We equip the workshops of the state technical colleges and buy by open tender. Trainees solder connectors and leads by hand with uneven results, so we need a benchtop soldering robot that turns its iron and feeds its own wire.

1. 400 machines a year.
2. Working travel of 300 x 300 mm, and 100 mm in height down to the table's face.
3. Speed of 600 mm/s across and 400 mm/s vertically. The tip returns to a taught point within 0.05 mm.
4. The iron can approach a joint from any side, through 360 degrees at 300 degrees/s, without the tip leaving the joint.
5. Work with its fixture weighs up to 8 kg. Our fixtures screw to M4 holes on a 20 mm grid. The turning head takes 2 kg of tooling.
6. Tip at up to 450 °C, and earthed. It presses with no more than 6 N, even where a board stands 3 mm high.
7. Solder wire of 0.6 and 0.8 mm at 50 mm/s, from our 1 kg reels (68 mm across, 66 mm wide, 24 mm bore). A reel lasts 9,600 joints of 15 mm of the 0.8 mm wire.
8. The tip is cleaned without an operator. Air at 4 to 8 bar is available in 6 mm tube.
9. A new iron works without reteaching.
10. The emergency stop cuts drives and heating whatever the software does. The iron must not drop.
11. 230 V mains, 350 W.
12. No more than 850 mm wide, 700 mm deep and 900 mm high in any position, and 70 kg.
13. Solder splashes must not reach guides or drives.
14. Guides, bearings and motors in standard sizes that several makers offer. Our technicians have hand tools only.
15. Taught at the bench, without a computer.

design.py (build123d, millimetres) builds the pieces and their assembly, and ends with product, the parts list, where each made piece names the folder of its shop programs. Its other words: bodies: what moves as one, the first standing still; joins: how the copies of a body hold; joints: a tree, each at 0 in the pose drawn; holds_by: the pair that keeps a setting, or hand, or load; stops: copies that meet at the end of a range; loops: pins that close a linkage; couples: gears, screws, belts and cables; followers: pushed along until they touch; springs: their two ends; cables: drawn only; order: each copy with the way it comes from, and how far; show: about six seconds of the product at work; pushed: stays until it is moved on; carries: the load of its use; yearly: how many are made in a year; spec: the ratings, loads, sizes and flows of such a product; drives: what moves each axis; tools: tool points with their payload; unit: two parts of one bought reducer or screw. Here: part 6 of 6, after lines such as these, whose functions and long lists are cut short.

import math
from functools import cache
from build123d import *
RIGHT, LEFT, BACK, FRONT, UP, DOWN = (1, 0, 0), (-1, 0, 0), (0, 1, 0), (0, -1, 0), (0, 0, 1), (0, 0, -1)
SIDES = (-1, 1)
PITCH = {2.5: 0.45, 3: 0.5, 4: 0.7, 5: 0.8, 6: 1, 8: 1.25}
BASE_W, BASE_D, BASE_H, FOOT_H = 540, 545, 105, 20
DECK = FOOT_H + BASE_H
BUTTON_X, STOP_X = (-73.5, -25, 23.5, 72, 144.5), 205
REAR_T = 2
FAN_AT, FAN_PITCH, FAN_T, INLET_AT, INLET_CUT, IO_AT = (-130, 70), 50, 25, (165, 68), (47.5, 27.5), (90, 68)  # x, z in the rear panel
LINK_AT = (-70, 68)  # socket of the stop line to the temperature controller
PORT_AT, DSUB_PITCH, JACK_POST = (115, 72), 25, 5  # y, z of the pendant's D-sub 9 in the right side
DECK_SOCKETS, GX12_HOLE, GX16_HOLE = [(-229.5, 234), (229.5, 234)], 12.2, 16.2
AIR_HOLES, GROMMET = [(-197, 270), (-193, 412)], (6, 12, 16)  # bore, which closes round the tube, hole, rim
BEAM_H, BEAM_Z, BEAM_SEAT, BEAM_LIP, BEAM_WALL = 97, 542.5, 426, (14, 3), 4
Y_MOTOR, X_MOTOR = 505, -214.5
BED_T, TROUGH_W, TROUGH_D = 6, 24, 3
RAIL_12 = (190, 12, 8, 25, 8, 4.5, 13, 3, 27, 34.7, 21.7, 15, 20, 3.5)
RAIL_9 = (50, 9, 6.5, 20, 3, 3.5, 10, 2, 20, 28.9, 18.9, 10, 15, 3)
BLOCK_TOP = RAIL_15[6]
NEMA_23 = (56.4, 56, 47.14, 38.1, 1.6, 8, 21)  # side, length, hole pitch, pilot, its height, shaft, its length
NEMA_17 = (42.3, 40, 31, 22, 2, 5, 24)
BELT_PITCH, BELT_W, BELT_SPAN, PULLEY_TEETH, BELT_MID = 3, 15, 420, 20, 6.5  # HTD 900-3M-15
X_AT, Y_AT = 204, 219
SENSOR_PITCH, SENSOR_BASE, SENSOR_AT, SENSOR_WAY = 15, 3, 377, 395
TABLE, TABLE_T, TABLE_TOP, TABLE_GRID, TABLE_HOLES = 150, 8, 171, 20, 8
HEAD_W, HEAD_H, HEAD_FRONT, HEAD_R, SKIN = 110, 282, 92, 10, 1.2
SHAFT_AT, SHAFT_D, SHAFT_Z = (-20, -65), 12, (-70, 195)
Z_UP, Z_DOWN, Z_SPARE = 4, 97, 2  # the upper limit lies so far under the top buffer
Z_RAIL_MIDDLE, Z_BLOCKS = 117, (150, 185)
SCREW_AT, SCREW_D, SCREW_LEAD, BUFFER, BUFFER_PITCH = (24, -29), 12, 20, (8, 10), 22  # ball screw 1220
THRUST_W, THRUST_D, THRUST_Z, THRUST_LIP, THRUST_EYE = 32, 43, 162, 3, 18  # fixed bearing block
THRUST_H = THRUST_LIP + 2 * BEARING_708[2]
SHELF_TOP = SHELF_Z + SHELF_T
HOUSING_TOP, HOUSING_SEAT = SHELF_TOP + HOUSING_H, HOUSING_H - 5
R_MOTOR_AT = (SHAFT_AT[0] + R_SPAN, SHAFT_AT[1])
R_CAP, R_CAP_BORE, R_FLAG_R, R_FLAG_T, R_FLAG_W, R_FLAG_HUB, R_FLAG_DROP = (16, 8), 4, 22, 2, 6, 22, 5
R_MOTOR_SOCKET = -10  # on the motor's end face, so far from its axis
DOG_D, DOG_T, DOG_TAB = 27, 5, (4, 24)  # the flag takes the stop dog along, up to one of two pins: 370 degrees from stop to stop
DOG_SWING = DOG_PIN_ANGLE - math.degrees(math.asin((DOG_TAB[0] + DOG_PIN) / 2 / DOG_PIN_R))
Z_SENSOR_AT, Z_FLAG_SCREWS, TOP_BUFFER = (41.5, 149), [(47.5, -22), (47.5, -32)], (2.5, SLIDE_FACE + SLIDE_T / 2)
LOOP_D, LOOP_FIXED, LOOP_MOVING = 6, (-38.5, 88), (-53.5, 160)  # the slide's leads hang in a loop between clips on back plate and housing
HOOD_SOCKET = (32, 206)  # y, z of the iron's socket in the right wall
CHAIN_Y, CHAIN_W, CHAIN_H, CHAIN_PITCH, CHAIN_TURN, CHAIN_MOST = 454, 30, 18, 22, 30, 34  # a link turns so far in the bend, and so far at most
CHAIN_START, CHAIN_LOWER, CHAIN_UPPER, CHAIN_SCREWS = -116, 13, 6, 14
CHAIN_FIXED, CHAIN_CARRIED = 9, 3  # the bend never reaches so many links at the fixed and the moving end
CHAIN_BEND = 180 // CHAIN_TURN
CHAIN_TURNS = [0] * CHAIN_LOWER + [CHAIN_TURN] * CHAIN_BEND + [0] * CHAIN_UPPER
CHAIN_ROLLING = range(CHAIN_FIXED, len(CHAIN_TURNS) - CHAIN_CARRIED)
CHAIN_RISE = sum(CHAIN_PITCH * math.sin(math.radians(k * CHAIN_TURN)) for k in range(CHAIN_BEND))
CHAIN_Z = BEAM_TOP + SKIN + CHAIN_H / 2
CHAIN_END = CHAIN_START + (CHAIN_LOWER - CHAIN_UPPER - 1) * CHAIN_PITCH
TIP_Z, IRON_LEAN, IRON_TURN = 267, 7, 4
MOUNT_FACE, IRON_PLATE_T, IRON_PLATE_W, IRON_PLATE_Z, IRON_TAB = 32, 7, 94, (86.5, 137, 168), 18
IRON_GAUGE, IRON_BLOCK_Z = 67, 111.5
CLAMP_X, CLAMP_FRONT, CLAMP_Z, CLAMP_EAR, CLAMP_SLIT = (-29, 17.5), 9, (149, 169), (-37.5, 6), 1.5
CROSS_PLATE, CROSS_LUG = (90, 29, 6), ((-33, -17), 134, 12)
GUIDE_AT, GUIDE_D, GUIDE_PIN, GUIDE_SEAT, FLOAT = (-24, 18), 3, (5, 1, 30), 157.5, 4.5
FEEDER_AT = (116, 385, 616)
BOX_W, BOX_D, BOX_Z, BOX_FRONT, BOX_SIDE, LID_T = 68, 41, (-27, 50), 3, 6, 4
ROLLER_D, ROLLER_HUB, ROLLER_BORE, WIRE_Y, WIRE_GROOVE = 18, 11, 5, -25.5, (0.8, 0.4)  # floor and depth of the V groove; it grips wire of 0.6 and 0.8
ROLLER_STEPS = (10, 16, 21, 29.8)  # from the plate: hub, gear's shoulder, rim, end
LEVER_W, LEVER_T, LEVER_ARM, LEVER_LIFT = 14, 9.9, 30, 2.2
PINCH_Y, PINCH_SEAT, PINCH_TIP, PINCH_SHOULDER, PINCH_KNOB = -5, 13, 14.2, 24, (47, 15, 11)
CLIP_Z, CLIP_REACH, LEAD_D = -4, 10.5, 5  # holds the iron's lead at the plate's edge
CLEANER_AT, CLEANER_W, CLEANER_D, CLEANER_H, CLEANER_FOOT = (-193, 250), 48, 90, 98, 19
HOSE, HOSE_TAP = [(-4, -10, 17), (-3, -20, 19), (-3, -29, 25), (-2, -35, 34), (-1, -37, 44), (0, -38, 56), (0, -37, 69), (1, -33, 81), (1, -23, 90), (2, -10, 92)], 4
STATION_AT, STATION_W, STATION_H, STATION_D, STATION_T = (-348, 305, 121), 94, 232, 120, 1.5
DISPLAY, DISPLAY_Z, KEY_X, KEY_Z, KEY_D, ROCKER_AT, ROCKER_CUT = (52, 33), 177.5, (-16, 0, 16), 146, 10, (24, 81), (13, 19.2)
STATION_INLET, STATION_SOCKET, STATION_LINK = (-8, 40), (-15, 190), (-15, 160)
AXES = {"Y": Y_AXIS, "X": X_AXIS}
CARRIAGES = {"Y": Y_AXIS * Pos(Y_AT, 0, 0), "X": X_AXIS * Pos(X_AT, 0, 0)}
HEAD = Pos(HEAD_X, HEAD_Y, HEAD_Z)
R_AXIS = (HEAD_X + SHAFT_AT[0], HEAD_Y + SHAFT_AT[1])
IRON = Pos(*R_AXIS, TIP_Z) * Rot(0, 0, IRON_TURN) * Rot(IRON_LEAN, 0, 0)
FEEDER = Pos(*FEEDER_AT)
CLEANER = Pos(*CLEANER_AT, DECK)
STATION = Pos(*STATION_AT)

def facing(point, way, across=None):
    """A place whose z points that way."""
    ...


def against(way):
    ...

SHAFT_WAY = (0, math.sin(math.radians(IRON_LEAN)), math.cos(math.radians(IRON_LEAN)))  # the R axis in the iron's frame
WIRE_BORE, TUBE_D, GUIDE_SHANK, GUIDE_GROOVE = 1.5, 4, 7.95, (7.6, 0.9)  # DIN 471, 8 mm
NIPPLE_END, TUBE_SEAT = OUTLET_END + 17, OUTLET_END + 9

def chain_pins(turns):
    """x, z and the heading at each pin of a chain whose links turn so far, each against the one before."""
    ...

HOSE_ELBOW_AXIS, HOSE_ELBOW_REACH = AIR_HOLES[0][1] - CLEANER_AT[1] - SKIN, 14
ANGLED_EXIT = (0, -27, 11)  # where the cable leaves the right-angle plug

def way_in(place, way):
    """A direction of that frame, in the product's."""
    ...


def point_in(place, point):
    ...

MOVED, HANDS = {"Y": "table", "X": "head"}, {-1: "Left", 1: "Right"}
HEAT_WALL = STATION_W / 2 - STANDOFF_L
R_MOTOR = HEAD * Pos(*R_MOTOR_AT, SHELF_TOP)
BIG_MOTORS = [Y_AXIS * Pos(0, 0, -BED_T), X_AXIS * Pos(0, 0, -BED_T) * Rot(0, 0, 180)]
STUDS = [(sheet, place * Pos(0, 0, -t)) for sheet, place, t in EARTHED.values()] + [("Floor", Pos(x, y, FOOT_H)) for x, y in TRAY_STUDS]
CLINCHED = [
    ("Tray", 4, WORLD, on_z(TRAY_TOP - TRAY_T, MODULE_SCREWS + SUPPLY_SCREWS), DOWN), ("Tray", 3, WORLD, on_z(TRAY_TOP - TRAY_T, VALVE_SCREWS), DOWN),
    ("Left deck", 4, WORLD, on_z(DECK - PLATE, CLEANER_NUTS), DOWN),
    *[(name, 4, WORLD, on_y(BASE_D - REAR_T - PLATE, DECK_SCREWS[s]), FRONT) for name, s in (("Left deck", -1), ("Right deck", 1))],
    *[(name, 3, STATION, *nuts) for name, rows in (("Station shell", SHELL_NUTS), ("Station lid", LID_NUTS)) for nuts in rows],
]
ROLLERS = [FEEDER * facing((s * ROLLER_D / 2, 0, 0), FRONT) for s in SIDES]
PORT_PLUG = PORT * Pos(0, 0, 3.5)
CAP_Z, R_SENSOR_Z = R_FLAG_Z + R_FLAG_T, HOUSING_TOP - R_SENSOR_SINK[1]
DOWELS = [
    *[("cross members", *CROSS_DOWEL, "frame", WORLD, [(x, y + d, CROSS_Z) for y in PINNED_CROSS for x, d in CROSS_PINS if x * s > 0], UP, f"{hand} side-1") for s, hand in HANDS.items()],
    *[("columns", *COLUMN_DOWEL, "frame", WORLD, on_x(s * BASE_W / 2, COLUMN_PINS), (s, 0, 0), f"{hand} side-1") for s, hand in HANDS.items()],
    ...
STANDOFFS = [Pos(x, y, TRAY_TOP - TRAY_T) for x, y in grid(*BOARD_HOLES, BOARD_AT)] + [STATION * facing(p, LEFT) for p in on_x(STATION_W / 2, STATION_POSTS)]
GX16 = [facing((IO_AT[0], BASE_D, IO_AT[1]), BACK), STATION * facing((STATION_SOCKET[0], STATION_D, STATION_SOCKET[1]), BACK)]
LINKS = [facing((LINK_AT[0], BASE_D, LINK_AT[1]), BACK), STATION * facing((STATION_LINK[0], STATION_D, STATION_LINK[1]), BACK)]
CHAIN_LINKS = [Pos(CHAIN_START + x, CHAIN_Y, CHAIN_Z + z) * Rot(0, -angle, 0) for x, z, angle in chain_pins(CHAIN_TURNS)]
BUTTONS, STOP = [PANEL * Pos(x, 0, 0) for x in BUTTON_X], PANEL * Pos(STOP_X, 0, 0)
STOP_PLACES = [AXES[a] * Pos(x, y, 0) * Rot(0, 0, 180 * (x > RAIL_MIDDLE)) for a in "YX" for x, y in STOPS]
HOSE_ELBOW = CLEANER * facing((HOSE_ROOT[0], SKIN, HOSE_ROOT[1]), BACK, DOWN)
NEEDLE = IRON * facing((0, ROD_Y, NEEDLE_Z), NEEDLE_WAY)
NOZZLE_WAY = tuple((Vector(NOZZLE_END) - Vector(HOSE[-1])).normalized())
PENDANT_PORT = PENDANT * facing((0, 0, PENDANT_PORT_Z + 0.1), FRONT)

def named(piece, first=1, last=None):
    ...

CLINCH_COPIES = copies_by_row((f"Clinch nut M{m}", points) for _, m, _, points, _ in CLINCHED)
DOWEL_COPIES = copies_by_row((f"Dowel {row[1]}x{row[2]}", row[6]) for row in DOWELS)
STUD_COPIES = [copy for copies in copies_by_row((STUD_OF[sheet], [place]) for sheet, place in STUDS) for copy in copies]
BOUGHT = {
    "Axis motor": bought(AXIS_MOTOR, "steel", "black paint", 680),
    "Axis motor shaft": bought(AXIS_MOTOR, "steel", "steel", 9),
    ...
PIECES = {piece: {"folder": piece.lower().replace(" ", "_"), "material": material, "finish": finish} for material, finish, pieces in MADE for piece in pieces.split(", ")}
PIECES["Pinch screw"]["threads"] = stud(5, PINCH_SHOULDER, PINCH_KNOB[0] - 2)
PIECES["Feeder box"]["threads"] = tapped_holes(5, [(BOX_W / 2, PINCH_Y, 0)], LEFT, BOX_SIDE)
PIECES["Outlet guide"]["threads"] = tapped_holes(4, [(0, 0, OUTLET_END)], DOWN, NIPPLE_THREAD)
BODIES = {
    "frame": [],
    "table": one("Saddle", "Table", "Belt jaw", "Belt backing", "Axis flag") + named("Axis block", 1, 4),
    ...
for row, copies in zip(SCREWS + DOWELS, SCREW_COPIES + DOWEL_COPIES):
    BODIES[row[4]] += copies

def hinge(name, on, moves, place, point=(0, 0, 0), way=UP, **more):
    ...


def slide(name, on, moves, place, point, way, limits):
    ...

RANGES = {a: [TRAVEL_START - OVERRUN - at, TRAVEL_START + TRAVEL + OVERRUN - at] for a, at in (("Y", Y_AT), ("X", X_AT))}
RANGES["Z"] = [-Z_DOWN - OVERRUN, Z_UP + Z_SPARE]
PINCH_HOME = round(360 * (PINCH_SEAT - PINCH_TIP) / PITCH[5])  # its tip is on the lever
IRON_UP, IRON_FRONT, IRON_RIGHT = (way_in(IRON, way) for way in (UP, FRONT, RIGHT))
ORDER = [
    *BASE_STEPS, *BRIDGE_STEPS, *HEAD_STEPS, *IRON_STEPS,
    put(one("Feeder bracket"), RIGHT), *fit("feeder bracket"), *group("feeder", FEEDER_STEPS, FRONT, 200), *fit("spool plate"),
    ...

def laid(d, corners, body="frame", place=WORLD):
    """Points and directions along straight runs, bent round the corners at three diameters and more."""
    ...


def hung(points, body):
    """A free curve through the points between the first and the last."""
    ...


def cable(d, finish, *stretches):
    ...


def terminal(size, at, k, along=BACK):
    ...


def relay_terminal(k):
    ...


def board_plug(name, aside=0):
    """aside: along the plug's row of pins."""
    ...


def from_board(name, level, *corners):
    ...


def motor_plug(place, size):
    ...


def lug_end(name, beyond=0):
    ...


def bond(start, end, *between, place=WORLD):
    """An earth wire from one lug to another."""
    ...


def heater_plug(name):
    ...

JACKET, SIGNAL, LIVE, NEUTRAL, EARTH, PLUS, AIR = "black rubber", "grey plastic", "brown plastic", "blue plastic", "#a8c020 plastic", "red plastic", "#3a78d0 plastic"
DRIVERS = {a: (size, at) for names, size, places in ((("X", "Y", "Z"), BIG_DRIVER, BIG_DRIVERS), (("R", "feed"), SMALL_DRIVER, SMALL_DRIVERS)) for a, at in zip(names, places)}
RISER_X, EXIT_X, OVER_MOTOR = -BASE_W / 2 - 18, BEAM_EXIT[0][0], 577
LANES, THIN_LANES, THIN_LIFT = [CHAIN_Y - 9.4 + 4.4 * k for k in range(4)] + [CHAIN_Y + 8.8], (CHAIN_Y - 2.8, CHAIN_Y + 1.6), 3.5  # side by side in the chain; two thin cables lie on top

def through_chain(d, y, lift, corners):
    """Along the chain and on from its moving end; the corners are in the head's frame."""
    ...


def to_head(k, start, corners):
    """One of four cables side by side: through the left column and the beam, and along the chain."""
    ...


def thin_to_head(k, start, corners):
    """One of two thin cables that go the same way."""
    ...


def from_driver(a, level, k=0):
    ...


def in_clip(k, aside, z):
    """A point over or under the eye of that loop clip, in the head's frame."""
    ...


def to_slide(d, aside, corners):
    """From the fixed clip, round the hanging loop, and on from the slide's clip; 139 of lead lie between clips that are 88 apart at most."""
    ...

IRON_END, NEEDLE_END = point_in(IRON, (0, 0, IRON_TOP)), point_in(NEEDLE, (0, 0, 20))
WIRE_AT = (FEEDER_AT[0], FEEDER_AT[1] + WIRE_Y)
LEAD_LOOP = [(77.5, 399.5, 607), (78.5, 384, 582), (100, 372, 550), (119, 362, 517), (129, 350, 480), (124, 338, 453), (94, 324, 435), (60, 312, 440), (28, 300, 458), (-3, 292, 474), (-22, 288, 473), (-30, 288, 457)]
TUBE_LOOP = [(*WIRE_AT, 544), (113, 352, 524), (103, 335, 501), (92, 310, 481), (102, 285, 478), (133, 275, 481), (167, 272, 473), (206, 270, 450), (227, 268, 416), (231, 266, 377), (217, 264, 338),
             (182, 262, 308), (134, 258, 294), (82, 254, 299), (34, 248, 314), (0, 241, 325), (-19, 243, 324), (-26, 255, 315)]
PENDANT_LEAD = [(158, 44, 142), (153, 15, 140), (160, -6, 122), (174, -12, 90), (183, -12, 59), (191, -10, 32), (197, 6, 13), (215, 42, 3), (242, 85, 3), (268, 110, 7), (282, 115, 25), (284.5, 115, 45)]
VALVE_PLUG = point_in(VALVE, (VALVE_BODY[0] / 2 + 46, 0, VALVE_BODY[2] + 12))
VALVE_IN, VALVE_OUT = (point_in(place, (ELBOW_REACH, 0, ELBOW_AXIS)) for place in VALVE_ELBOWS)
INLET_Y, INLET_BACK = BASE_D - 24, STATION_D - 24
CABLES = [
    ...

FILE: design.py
    cable(4, SIGNAL, laid(4, [relay_terminal(4), (*relay_terminal(4)[:2], 88), (-58, 400, 80), (LINK_AT[0], 480, LINK_AT[1]), point_in(LINKS[0], (0, 0, -9))])),
    cable(2, SIGNAL, laid(2, from_board("pause", 60, (-62, 372, 60), (-62, 480, 60), (LINK_AT[0], 505, LINK_AT[1] - 3.5), (LINK_AT[0], BASE_D - 9, LINK_AT[1] - 3.5)))),
    cable(4, SIGNAL, laid(4, [point_in(LINKS[0], (0, 0, 35)), point_in(LINKS[0], (0, 0, 52)), (-292, 560, 68), (-292, 481, 100), (-292, 481, 281), point_in(LINKS[1], (0, 0, 56)), point_in(LINKS[1], (0, 0, 35))])),
    *[cable(1.2, colour, laid(1.2, [board_plug("valve", aside), (*board_plug("valve", aside)[:2], 86), (20, 345 + aside, 86), (70, VALVE_PLUG[1] + aside, 86), (70, VALVE_PLUG[1] + aside, VALVE_PLUG[2]),
                                    (VALVE_PLUG[0], VALVE_PLUG[1] + aside, VALVE_PLUG[2])])) for aside, colour in ((-1.25, PLUS), (1.25, JACKET))],
    *[cable(2.5, SIGNAL, laid(2.5, from_board("buttons", 62 + 3 * k, (-203, 290, 62 + 3 * k), (-203, 100, 62 + 3 * k), (x, 85, 62), (x, 60, 65), point_in(BUTTONS[k], (0, 0, -37))))) for k, x in enumerate(BUTTON_X)],
    cable(4.5, SIGNAL, laid(4.5, from_board("pendant", 86, (60, 276, 86), (215, 235, 86), (215, *PORT_AT), (BASE_W / 2 - 8, *PORT_AT)))),
    cable(3.5, SIGNAL, laid(3.5, from_board("left", 80, (-210, 300, 80), (-212, 270, 107), (-229.5, 250, 107), (*DECK_SOCKETS[0], 107), (*DECK_SOCKETS[0], DECK - 9)))),
    cable(3.5, SIGNAL, laid(3.5, from_board("right", 90, (-120, 272, 90), (170, 245, 90), (205, 234, 107), (*DECK_SOCKETS[1], 107), (*DECK_SOCKETS[1], DECK - 9)))),
    cable(4.5, SIGNAL, laid(4.5, from_board("rear", 75, (-100, 450, 75), (IO_AT[0], 490, IO_AT[1]), (IO_AT[0], BASE_D - 9, IO_AT[1])))),
    cable(2.5, JACKET, laid(2.5, from_board("fan", 65, (FAN_AT[0], 490, FAN_AT[1]), (FAN_AT[0], BASE_D - REAR_T - 25, FAN_AT[1])))),
    cable(5, JACKET, laid(5, [terminal(*DRIVERS["Y"], 0), (*DRIVERS["Y"][1], 92), (-10, 270, 92), (0, 430, 76), motor_plug(BIG_MOTORS[0], NEMA_23)])),
    cable(3, SIGNAL, laid(3, from_board("Y home", 98, (-115, 240, 98), (0, 140, 98), (0, Y_MOTOR - SENSOR_WAY, 98), (0, Y_MOTOR - SENSOR_WAY, DECK + 4.6), (0, Y_MOTOR - SENSOR_AT - 11, DECK + 4.6)))),
    cable(3, SIGNAL, laid(3, from_board("X home", 84, (-100, 437, 84), (225, 437, 68), (-RISER_X, 437, 68), (-RISER_X, 437, 150), (-RISER_X, 453.5, 480), (-RISER_X, 453.5, 560), (240, 453.5, 560),
                                    (X_MOTOR + SENSOR_WAY, 453.5, BEAM_Z), (X_MOTOR + SENSOR_WAY, BEAM_SEAT + 1.4, BEAM_Z), (X_MOTOR + SENSOR_AT + 11, BEAM_SEAT + 1.4, BEAM_Z)))),
    cable(4, JACKET, laid(4, [*from_driver("X", 94), (-228, 426.5, 68), (RISER_X, 426.5, 68), (RISER_X, 430, 480), (RISER_X, 453.5, 520), (RISER_X, 453.5, 547), (-262, 453.5, 547), (-262, 481, BEAM_Z),
                              motor_plug(BIG_MOTORS[1], NEMA_23)])),
    cable(4, JACKET, to_head(0, from_driver("feed", 99), [(-4, 38, 198), (10, 38, 166), (60, 38, 163), (117.5, 49, 170), (117.5, 49, 154.2)])),
    cable(4, JACKET, to_head(1, from_driver("Z", 89), [(-17, 60, 215), (-17, 30, 242), (-17, -8, 242), (-28, -29, 244), (-28, -29, 259), (-7.2, -29, 259)])),
    cable(2.5, JACKET, thin_to_head(1, from_driver("Z", 92, 2), [(-12, 60, 218), (-14, 30, 247), (-14, -8, 247), (-16, -20, 273), (-12, -29, 273), (0, -29, 273)])),
    cable(4, JACKET, to_head(2, from_driver("R", 84), [(-24, 62, 215), (-24, 30, 236), (-24, -14, 236), (-46, -14, 228), in_clip(0, 1, 200), in_clip(0, 1, LOOP_FIXED[1] - 4)]),
          to_slide(4, 1, [in_clip(1, 1, 195), (-40, -75, 213), (R_MOTOR_AT[0], -75, 213), (R_MOTOR_AT[0], R_MOTOR_AT[1] + R_MOTOR_SOCKET, SHELF_TOP + NEMA_17[1] + 3)])),
    cable(4, SIGNAL, to_head(3, from_board("head", 72, (-170, 420, 72)), [(-32, 64, 215), (-32, 30, 242), (-32, -20, 242)])),
    cable(2, SIGNAL, laid(2, [(-32, -20, 242), (-30, -40, 234), (-8, -62, 226), (44, -62, 222), (44, -62, 194), (47, -6, 192), (47, -4, Z_SENSOR_AT[1] + 19), (Z_SENSOR_AT[0] + 4, -2, Z_SENSOR_AT[1] + 11)], "head", HEAD)),
    cable(2, SIGNAL, laid(2, [(-32, -20, 242), (-36, -30, 242), (-51, -20, 232), in_clip(0, -2, 205), in_clip(0, -2, LOOP_FIXED[1] - 4)], "head", HEAD),
          to_slide(2, -2, [in_clip(1, -2, R_SENSOR_Z + 1.5), (SHAFT_AT[0] - 11, SHAFT_AT[1] + R_FLAG_R, R_SENSOR_Z + 1.5)])),
    cable(2.5, SIGNAL, thin_to_head(0, from_board("wire", 68, (-160, 428, 70)), [(2, 32, 198), (14, 30, 170), (60, 28, 162), (112.5, 30, 168.5), (112.5, -6, 168.5), (112.5, -12, 172)])),
    cable(5, JACKET, laid(5, [point_in(GX16[1], (0, 0, 35)), (-363, 492, 311), (-284, 484, 311), (-284, 484, 582), (-200, 484, 582), (-178, 482, 597), (-150, LANES[4], CHAIN_Z), (CHAIN_START, LANES[4], CHAIN_Z)]),
          through_chain(5, LANES[4], 0, [(-10, *HOOD_SOCKET), (HEAD_W / 2 - 9, *HOOD_SOCKET)])),
    cable(LEAD_D, JACKET, laid(LEAD_D, [(HEAD_W / 2 + 35, *HOOD_SOCKET), (110, *HOOD_SOCKET), (110, 34, 176), (88, 22.5, 158), (88, 22.5, 121)], "head", HEAD),
          hung(LEAD_LOOP[:7], "head"), hung(LEAD_LOOP[6:11], "slide"), hung(LEAD_LOOP[9:] + [IRON_END], "iron"), [["iron", IRON_END, against(IRON_UP)]]),
    cable(5, "#f08030 plastic", [["frame", point_in(PENDANT_PORT, (0, 0, 46)), list(FRONT)]], hung(PENDANT_LEAD, "frame"), [["frame", point_in(PORT_PLUG, ANGLED_EXIT), list(UP)]]),
    cable(TUBE_D, "#e8e6dc plastic", laid(TUBE_D, [(*WIRE_AT, FEEDER_AT[2] - TUBE_SEAT), TUBE_LOOP[0]], "head"), hung(TUBE_LOOP[:10], "head"), hung(TUBE_LOOP[9:16], "slide"), hung(TUBE_LOOP[15:], "iron"), [["iron", NEEDLE_END, way_in(NEEDLE, DOWN)]]),
    cable(0.8, "tin", laid(0.8, [(0, WIRE_Y, -TUBE_SEAT), (0, WIRE_Y, BOX_Z[1] + 20), (-22, WIRE_Y, 109.5)], "head", FEEDER)),
    cable(6, AIR, laid(6, [point_in(CLEANER, (10, CLEANER_D + 52, 72)), (-183, 412, 197), (*AIR_HOLES[1], 165), (*AIR_HOLES[1], 96), (-100, 380, 96), (100, 300, 96), (*VALVE_IN[:2], 96), VALVE_IN])),
    cable(6, AIR, laid(6, [VALVE_OUT, (*VALVE_OUT[:2], 98), (*AIR_HOLES[0], 98), point_in(HOSE_ELBOW, (6, 0, HOSE_ELBOW_AXIS))])),
    cable(2.5, LIVE, laid(2.5, [(STATION_INLET[0] + 14, INLET_BACK, 46), (6, 60, 46), (ROCKER_AT[0] - 10, 36, 60), (ROCKER_AT[0] - 10, 30, 76), (ROCKER_AT[0], 18, 76)], place=STATION)),
    cable(2.5, LIVE, laid(2.5, [(ROCKER_AT[0], 18, 86), (ROCKER_AT[0] - 8, 30, 86), (2, 34, 60), (4, 56, 50), (HEAT_WALL - 11, 56, 50)], place=STATION)),
    cable(2.5, NEUTRAL, laid(2.5, [(STATION_INLET[0], INLET_BACK, 46), (STATION_INLET[0], 68, 50), (HEAT_WALL - 11, 68, 50)], place=STATION)),
    cable(2.5, EARTH, laid(2.5, [*[point_in(STATION, p) for p in ((STATION_INLET[0] - 14, INLET_BACK, 34), (-22, 82, 34), (-24, 82, 18), (-22, 100, 16))], lug_end("station mains", 22), lug_end("station mains")])),
    bond("to lid", "lid", (-8, 92, 18), (-10, 72, 24), (-20, 70, 60), (-26, 56, 104), place=STATION),
    bond("to face", "face", (8, 92, 16), (2, 60, 14), (-12, 22, 12), place=STATION),
    cable(2.5, EARTH, laid(2.5, [lug_end("to tip"), lug_end("to tip", 10), *[point_in(STATION, p) for p in ((22, 90, 22), (-34, 86, 22), (-34, 86, 170), (-19, 92, 186), (-19, STATION_D - 9, 186))]])),
    cable(4, SIGNAL, laid(4, [(STATION_LINK[0], STATION_D - 9, STATION_LINK[1]), (STATION_LINK[0], 60, STATION_LINK[1]), (8, *heater_plug("link")[1:]), heater_plug("link")], place=STATION)),
    cable(4.5, JACKET, laid(4.5, [(HEAT_WALL - 11, 62, 142), (4, 62, 142), (4, *heater_plug("power")[1:]), heater_plug("power")], place=STATION)),
    cable(5, JACKET, laid(5, [heater_plug("iron"), (14, *heater_plug("iron")[1:]), (4, 72, 189), (-15, 80, 190), (STATION_SOCKET[0], STATION_D - 9, STATION_SOCKET[1])], place=STATION)),
    cable(3, SIGNAL, laid(3, [heater_plug("display"), (0, *heater_plug("display")[1:]), (0, 20, DISPLAY_Z), (0, STATION_T + 6, DISPLAY_Z)], place=STATION)),
    *[cable(2, SIGNAL, laid(2, [heater_plug("keys"), (x - 8, *heater_plug("keys")[1:]), (x, 30, KEY_Z), (x, 16, KEY_Z)], place=STATION)) for x in KEY_X],
]


# ---------------------------------------------------------------- the show
def root(f, low, high):
    for _ in range(24):
        middle = (low + high) / 2
        low, high = (middle, high) if (f(middle) > 0) == (f(low) > 0) else (low, middle)
    return middle


def rolled(place):
    """The chain's turns when its bend begins so many links from the fixed end."""
    k, share = int(place), place % 1
    turns = lambda ends: [0] * k + [ends * (1 - share), *[(180 - ends) / (CHAIN_BEND - 1)] * (CHAIN_BEND - 1), ends * share] + [0] * (len(CHAIN_TURNS) - k - CHAIN_BEND - 1)
    return turns(root(lambda ends: chain_pins(turns(ends))[-1][1] - CHAIN_RISE, 0, CHAIN_TURN + 1))


def chain_at(x):
    """The hinges between the rolling links with the head there; the first and the last follow from the loop."""
    turns = rolled(root(lambda place: CHAIN_START + chain_pins(rolled(place))[-1][0] - CHAIN_END - x, CHAIN_FIXED, CHAIN_ROLLING.stop - CHAIN_BEND + 0.9))
    return {f"chain {k + 1}": round(turns[k] - CHAIN_TURNS[k], 3) for k in CHAIN_ROLLING[1:-1]}


def traverse(start, end, seconds):
    """From one X, Y, R to another, half a link at a time."""
    steps = math.ceil(2 * abs(end[0] - start[0]) / CHAIN_PITCH)
    poses = [[round(a + (b - a) * (k + 1) / steps, 3) for a, b in zip(start, end)] for k in range(steps)]
    return [{"move": {**dict(zip("XYR", pose)), **chain_at(pose[0])}, "seconds": round(seconds / steps, 3), "steady": True} for pose in poses]


def solder(feed):
    """Down until the tip touches the table, on against the float while wire is fed, and clear again."""
    touch = TABLE_TOP - TIP_Z + 0.1
    return [{"move": {"Z": touch}, "seconds": 0.4}, {"move": {"Z": -Z_DOWN, "float": round((touch + Z_DOWN) / SHAFT_WAY[2], 2), "feed": feed}, "seconds": 0.4},
            {"move": {"Z": touch, "float": 0}, "seconds": 0.1}]


PARKED, FIRST_JOINT, SECOND_JOINT, AT_CLEANER = (0, 0, 0), (66, -80, 60), (-22, 20, -120), (-160, 120, 0)
SHOW = [
    *traverse(PARKED, FIRST_JOINT, 0.6), *solder(90), {"move": {"Z": -60}, "seconds": 0.2}, *traverse(FIRST_JOINT, SECOND_JOINT, 0.8), *solder(180), {"move": {"Z": Z_UP}, "seconds": 0.4},
    *traverse(SECOND_JOINT, AT_CLEANER, 0.7), {"move": {"Z": -58, "feed": 360}, "seconds": 0.6}, {"move": {"Z": 0}, "seconds": 0.3}, *traverse(AT_CLEANER, PARKED, 0.7),
]

product = {
    "name": "Benchtop soldering robot",
    "yearly": 400,
    "pieces": {**PIECES, **BOUGHT},
    "bodies": BODIES,
    "joins": [
        ["Head lid-1", "Head cover-1", "weld"], ["Warning sign-1", "Head cover-1", "glue"], ["Cleaner left side-1", "Cleaner body-1", "weld"], ["Cleaner right side-1", "Cleaner body-1", "weld"],
        *[["Baffle-1", f"Cleaner {hand} side-1", "weld"] for hand in ("left", "right")], *[[end, "Dross tray-1", "weld"] for end in named("Tray end", 1, 2)],
        ["Shaft clamp-1", "Shaft-1", "clamp"], ["Collar-1", "Needle rod-1", "clamp"], ["Coupling-1", "Ball screw-1", "clamp"], ["Coupling-1", "Brake motor shaft-1", "clamp"],
        ["Circlip-1", "Shaft-1", "clamp"], ["Guide circlip-1", "Inlet guide-1", "clamp"], ["Guide circlip-2", "Outlet guide-1", "clamp"],
        ["Feed gear-1", "Drive roller-1", "press"], ["Feed gear-2", "Pinch roller-1", "press"],
        ["Cable bush-1", "Spool plate-1", "press"], ["Window-1", "Feeder box-1", "glue"], ["Display-1", "Station face-1", "glue"],
        ["Mains inlet-1", "Rear panel-1", "snap"], ["Station inlet-1", "Station shell-1", "snap"], ["Rocker switch-1", "Station face-1", "snap"],
        ["Pendant plug-1", "Pendant front-1", "press"], ["Angled plug-1", "Pendant socket-1", "press"],  # they push on, and their thumb screws lock them
        ["Dross tray-1", "Left deck-1", "rests"], ["Pendant back-1", "Right deck-1", "rests"], ["Bobbin-1", "Spindle-1", "rests"],
        *[[f"Standoff-{k}", "Tray-1" if k <= 4 else "Station shell-1", "press"] for k in range(1, len(STANDOFFS) + 1)],
        *[[copy, f"{row[0]}-1", "press"] for row, copies in zip(CLINCHED, CLINCH_COPIES) for copy in copies],
        *[[copy, f"{sheet}-1", "press"] for (sheet, _), copy in zip(STUDS, STUD_COPIES)],
        *[[copy, row[8], "press"] for row, copies in zip(DOWELS, DOWEL_COPIES) for copy in copies],
        *[[f"Stop pad-{k + 1}", f"Stop block-{k + 1}", "glue"] for k in range(len(STOP_PLACES))],
        *[[f"Idler outer ring-{k}", f"Idler-{(k + 1) // 2}", "press"] for k in range(1, 5)],
        ["Tail outer ring-1", "Bottom plate-1", "press"],
        ["Tail inner ring-1", "Ball screw-1", "press"],  # a push fit, which lets the screw grow
    ],

    # What is set once and screwed tight (belt tension, the feeder's place, collar, needle) or bent by hand (the hose) has no joint
    "joints": [
        *[slide(a, "frame", MOVED[a], CARRIAGES[a], (0, 0, BLOCK_TOP / 2), RIGHT, RANGES[a]) for a in "YX"],
        slide("Z", "head", "slide", HEAD, (SHAFT_AT[0], -RAIL_12[2], sum(Z_BLOCKS) / 2), UP, RANGES["Z"]),
        hinge("R", "slide", "spindle", HEAD, (*SHAFT_AT, SHELF_TOP), range=[-180, 180]),  # the dog stops it a few degrees beyond each end
        hinge("dog", "slide", "dog", HEAD, (*SHAFT_AT, HOUSING_TOP + DOG_T / 2), range=[round(s * DOG_SWING, 2) for s in SIDES]),
        slide("float", "spindle", "iron", IRON, (0, MOUNT_FACE - RAIL_9[2], IRON_BLOCK_Z), UP, [0, FLOAT]),
        hinge("feed", "head", "feed rotor", ROLLERS[0], way=DOWN),
        hinge("lever", "head", "lever", FEEDER, (ROLLER_D / 2, -LEVER_T / 2, LEVER_ARM), FRONT, range=[0, LEVER_LIFT]),
        {**hinge("pinch screw", "head", "pinch screw", FEEDER, (BOX_W / 2, PINCH_Y, 0), RIGHT, range=[PINCH_HOME, 720]), "type": "screw", "pitch": PITCH[5],
         "holds_by": ["Pinch spring-1", "Pinch screw-1"]},  # set within this range; turned further, it unscrews
        hinge("pinch roller", "lever", "pinch roller", ROLLERS[1], (0, 0, ROLLER_STEPS[2]), DOWN),
        *[hinge(f"{a} motor", "frame", f"{a} rotor", AXES[a], (0, 0, -BED_T)) for a in "YX"],
        *[hinge(f"{a} idler", "frame", f"{a} idler", AXES[a], (BELT_SPAN, 0, BELT_MID)) for a in "YX"],
        hinge("Z motor", "head", "Z rotor", HEAD, (*SCREW_AT, THRUST_Z + THRUST_H / 2)),
        hinge("R motor", "slide", "R rotor", R_MOTOR),
        *[hinge(f"chain {k + 1}", f"link {k}" if k > CHAIN_FIXED else "frame", f"link {k + 1}", CHAIN_LINKS[k], way=FRONT, range=[-0.2 - CHAIN_TURNS[k], CHAIN_MOST - CHAIN_TURNS[k]], limp=True) for k in CHAIN_ROLLING],
    ],
    "loops": [{"between": [f"link {CHAIN_ROLLING.stop}", "head"], "at": point_in(CHAIN_LINKS[CHAIN_ROLLING.stop], (0, 0, 0)), "axis": list(FRONT)}],
    "followers": [{"joint": "dog", "between": ["Stop dog-1", "R flag-1"], "pushed": True}],
    "stops": [
        *[{"joint": a, "at": RANGES[a][end], "between": [carriage, f"Stop pad-{4 * k + 2 * end + 1}"]} for k, (a, carriage) in enumerate((("Y", "Saddle-1"), ("X", "X carriage-1"))) for end in (0, 1)],
        {"joint": "Z", "at": RANGES["Z"][0], "between": ["Ball nut-1", "Buffer-1"]}, {"joint": "Z", "at": RANGES["Z"][1], "between": ["Z slide-1", "Buffer-3"]},
        *[{"joint": "dog", "at": round(s * DOG_SWING, 2), "between": ["Stop dog-1", copy]} for s, copy in zip(SIDES, named("Dowel 3x10", 1, 2))],
        {"joint": "float", "at": 0, "between": ["Guide pin-1", "Shaft clamp-1"]}, {"joint": "float", "at": FLOAT, "between": ["Iron holder-1", "Shaft clamp-1"]},
        {"joint": "lever", "at": 0, "between": ["Pinch roller-1", "Drive roller-1"]}, {"joint": "lever", "at": LEVER_LIFT, "between": ["Lever-1", "Pinch screw-1"]},
        {"joint": "pinch screw", "at": PINCH_HOME, "between": ["Pinch screw-1", "Lever-1"]},
    ],
    "couples": [
        *[{"follows": f"{a} motor", "drive": a, "ratio": -360 / (PULLEY_TEETH * BELT_PITCH), "between": [f"Axis pulley-{k}", f"Belt jaw-{k}"], "belt": f"Axis belt-{k}"} for k, a in enumerate("YX", 1)],
        *[{"follows": f"{a} idler", "drive": f"{a} motor", "between": [f"Idler-{k}", f"Axis pulley-{k}"], "belt": f"Axis belt-{k}"} for k, a in enumerate("YX", 1)],
        {"follows": "Z motor", "drive": "Z", "ratio": -360 / SCREW_LEAD, "between": ["Ball screw-1", "Ball nut-1"], "unit": True},
        {"follows": "R motor", "drive": "R", "between": ["R motor pulley-1", "Shaft pulley-1"], "belt": "R belt-1"},
        {"follows": "pinch roller", "drive": "feed", "ratio": -1, "between": ["Feed gear-2", "Feed gear-1"]},
    ],
    "springs": [
        {"copy": "Float spring-1", "from": ["iron", point_in(IRON, (*GUIDE_AT, CROSS_LUG[1]))], "to": ["spindle", point_in(IRON, (*GUIDE_AT, CLAMP_Z[0]))]},
        {"copy": "Pinch spring-1", "from": ["lever", point_in(FEEDER, (PINCH_SEAT, PINCH_Y, 0))], "to": ["pinch screw", point_in(FEEDER, (PINCH_SHOULDER, PINCH_Y, 0))]},
    ],
    "drives": [
        *[{"joint": a, "by": [f"Axis motor-{k}", f"Axis motor shaft-{k}"], "rated": 60, "peak": 125, "speed": 600} for k, a in enumerate("YX", 1)],
        {"joint": "Z", "by": ["Brake motor-1", "Brake motor shaft-1"], "rated": 110, "peak": 330, "speed": 400, "brake": True},
        {"joint": "R", "by": ["R motor-1", "R motor shaft-1"], "rated": 0.6, "peak": 1.2, "speed": 300},
        {"joint": "feed", "by": ["Small motor-1", "Small motor shaft-1"], "rated": 0.2, "peak": 0.4, "speed": 330},
    ],
    "tools": [{"on": "Iron tip-1", "at": [*R_AXIS, TIP_Z], "payload_kg": 2}, {"on": "Table-1", "at": [0, Y_MOTOR - Y_AT, TABLE_TOP], "payload_kg": 8}],
    "cables": CABLES,
    "order": ORDER,
    "show": SHOW,
    "carries": [{"on": ["Table-1"], "newtons": 80}],
    "spec": {"grams": 60000, "volts": 230, "watts": 350, "hot": {"Iron tip-1": 450, "Iron heater-1": 480},
             "flows": [{"of": "air", "bar": 4, "in": point_in(HOSE_ELBOW, (HOSE_ELBOW_REACH - 2, 0, HOSE_ELBOW_AXIS)), "out": point_in(CLEANER * facing(HOSE[-1], NOZZLE_WAY), (0, 0, 28)), "bore": 1.5}]},
}
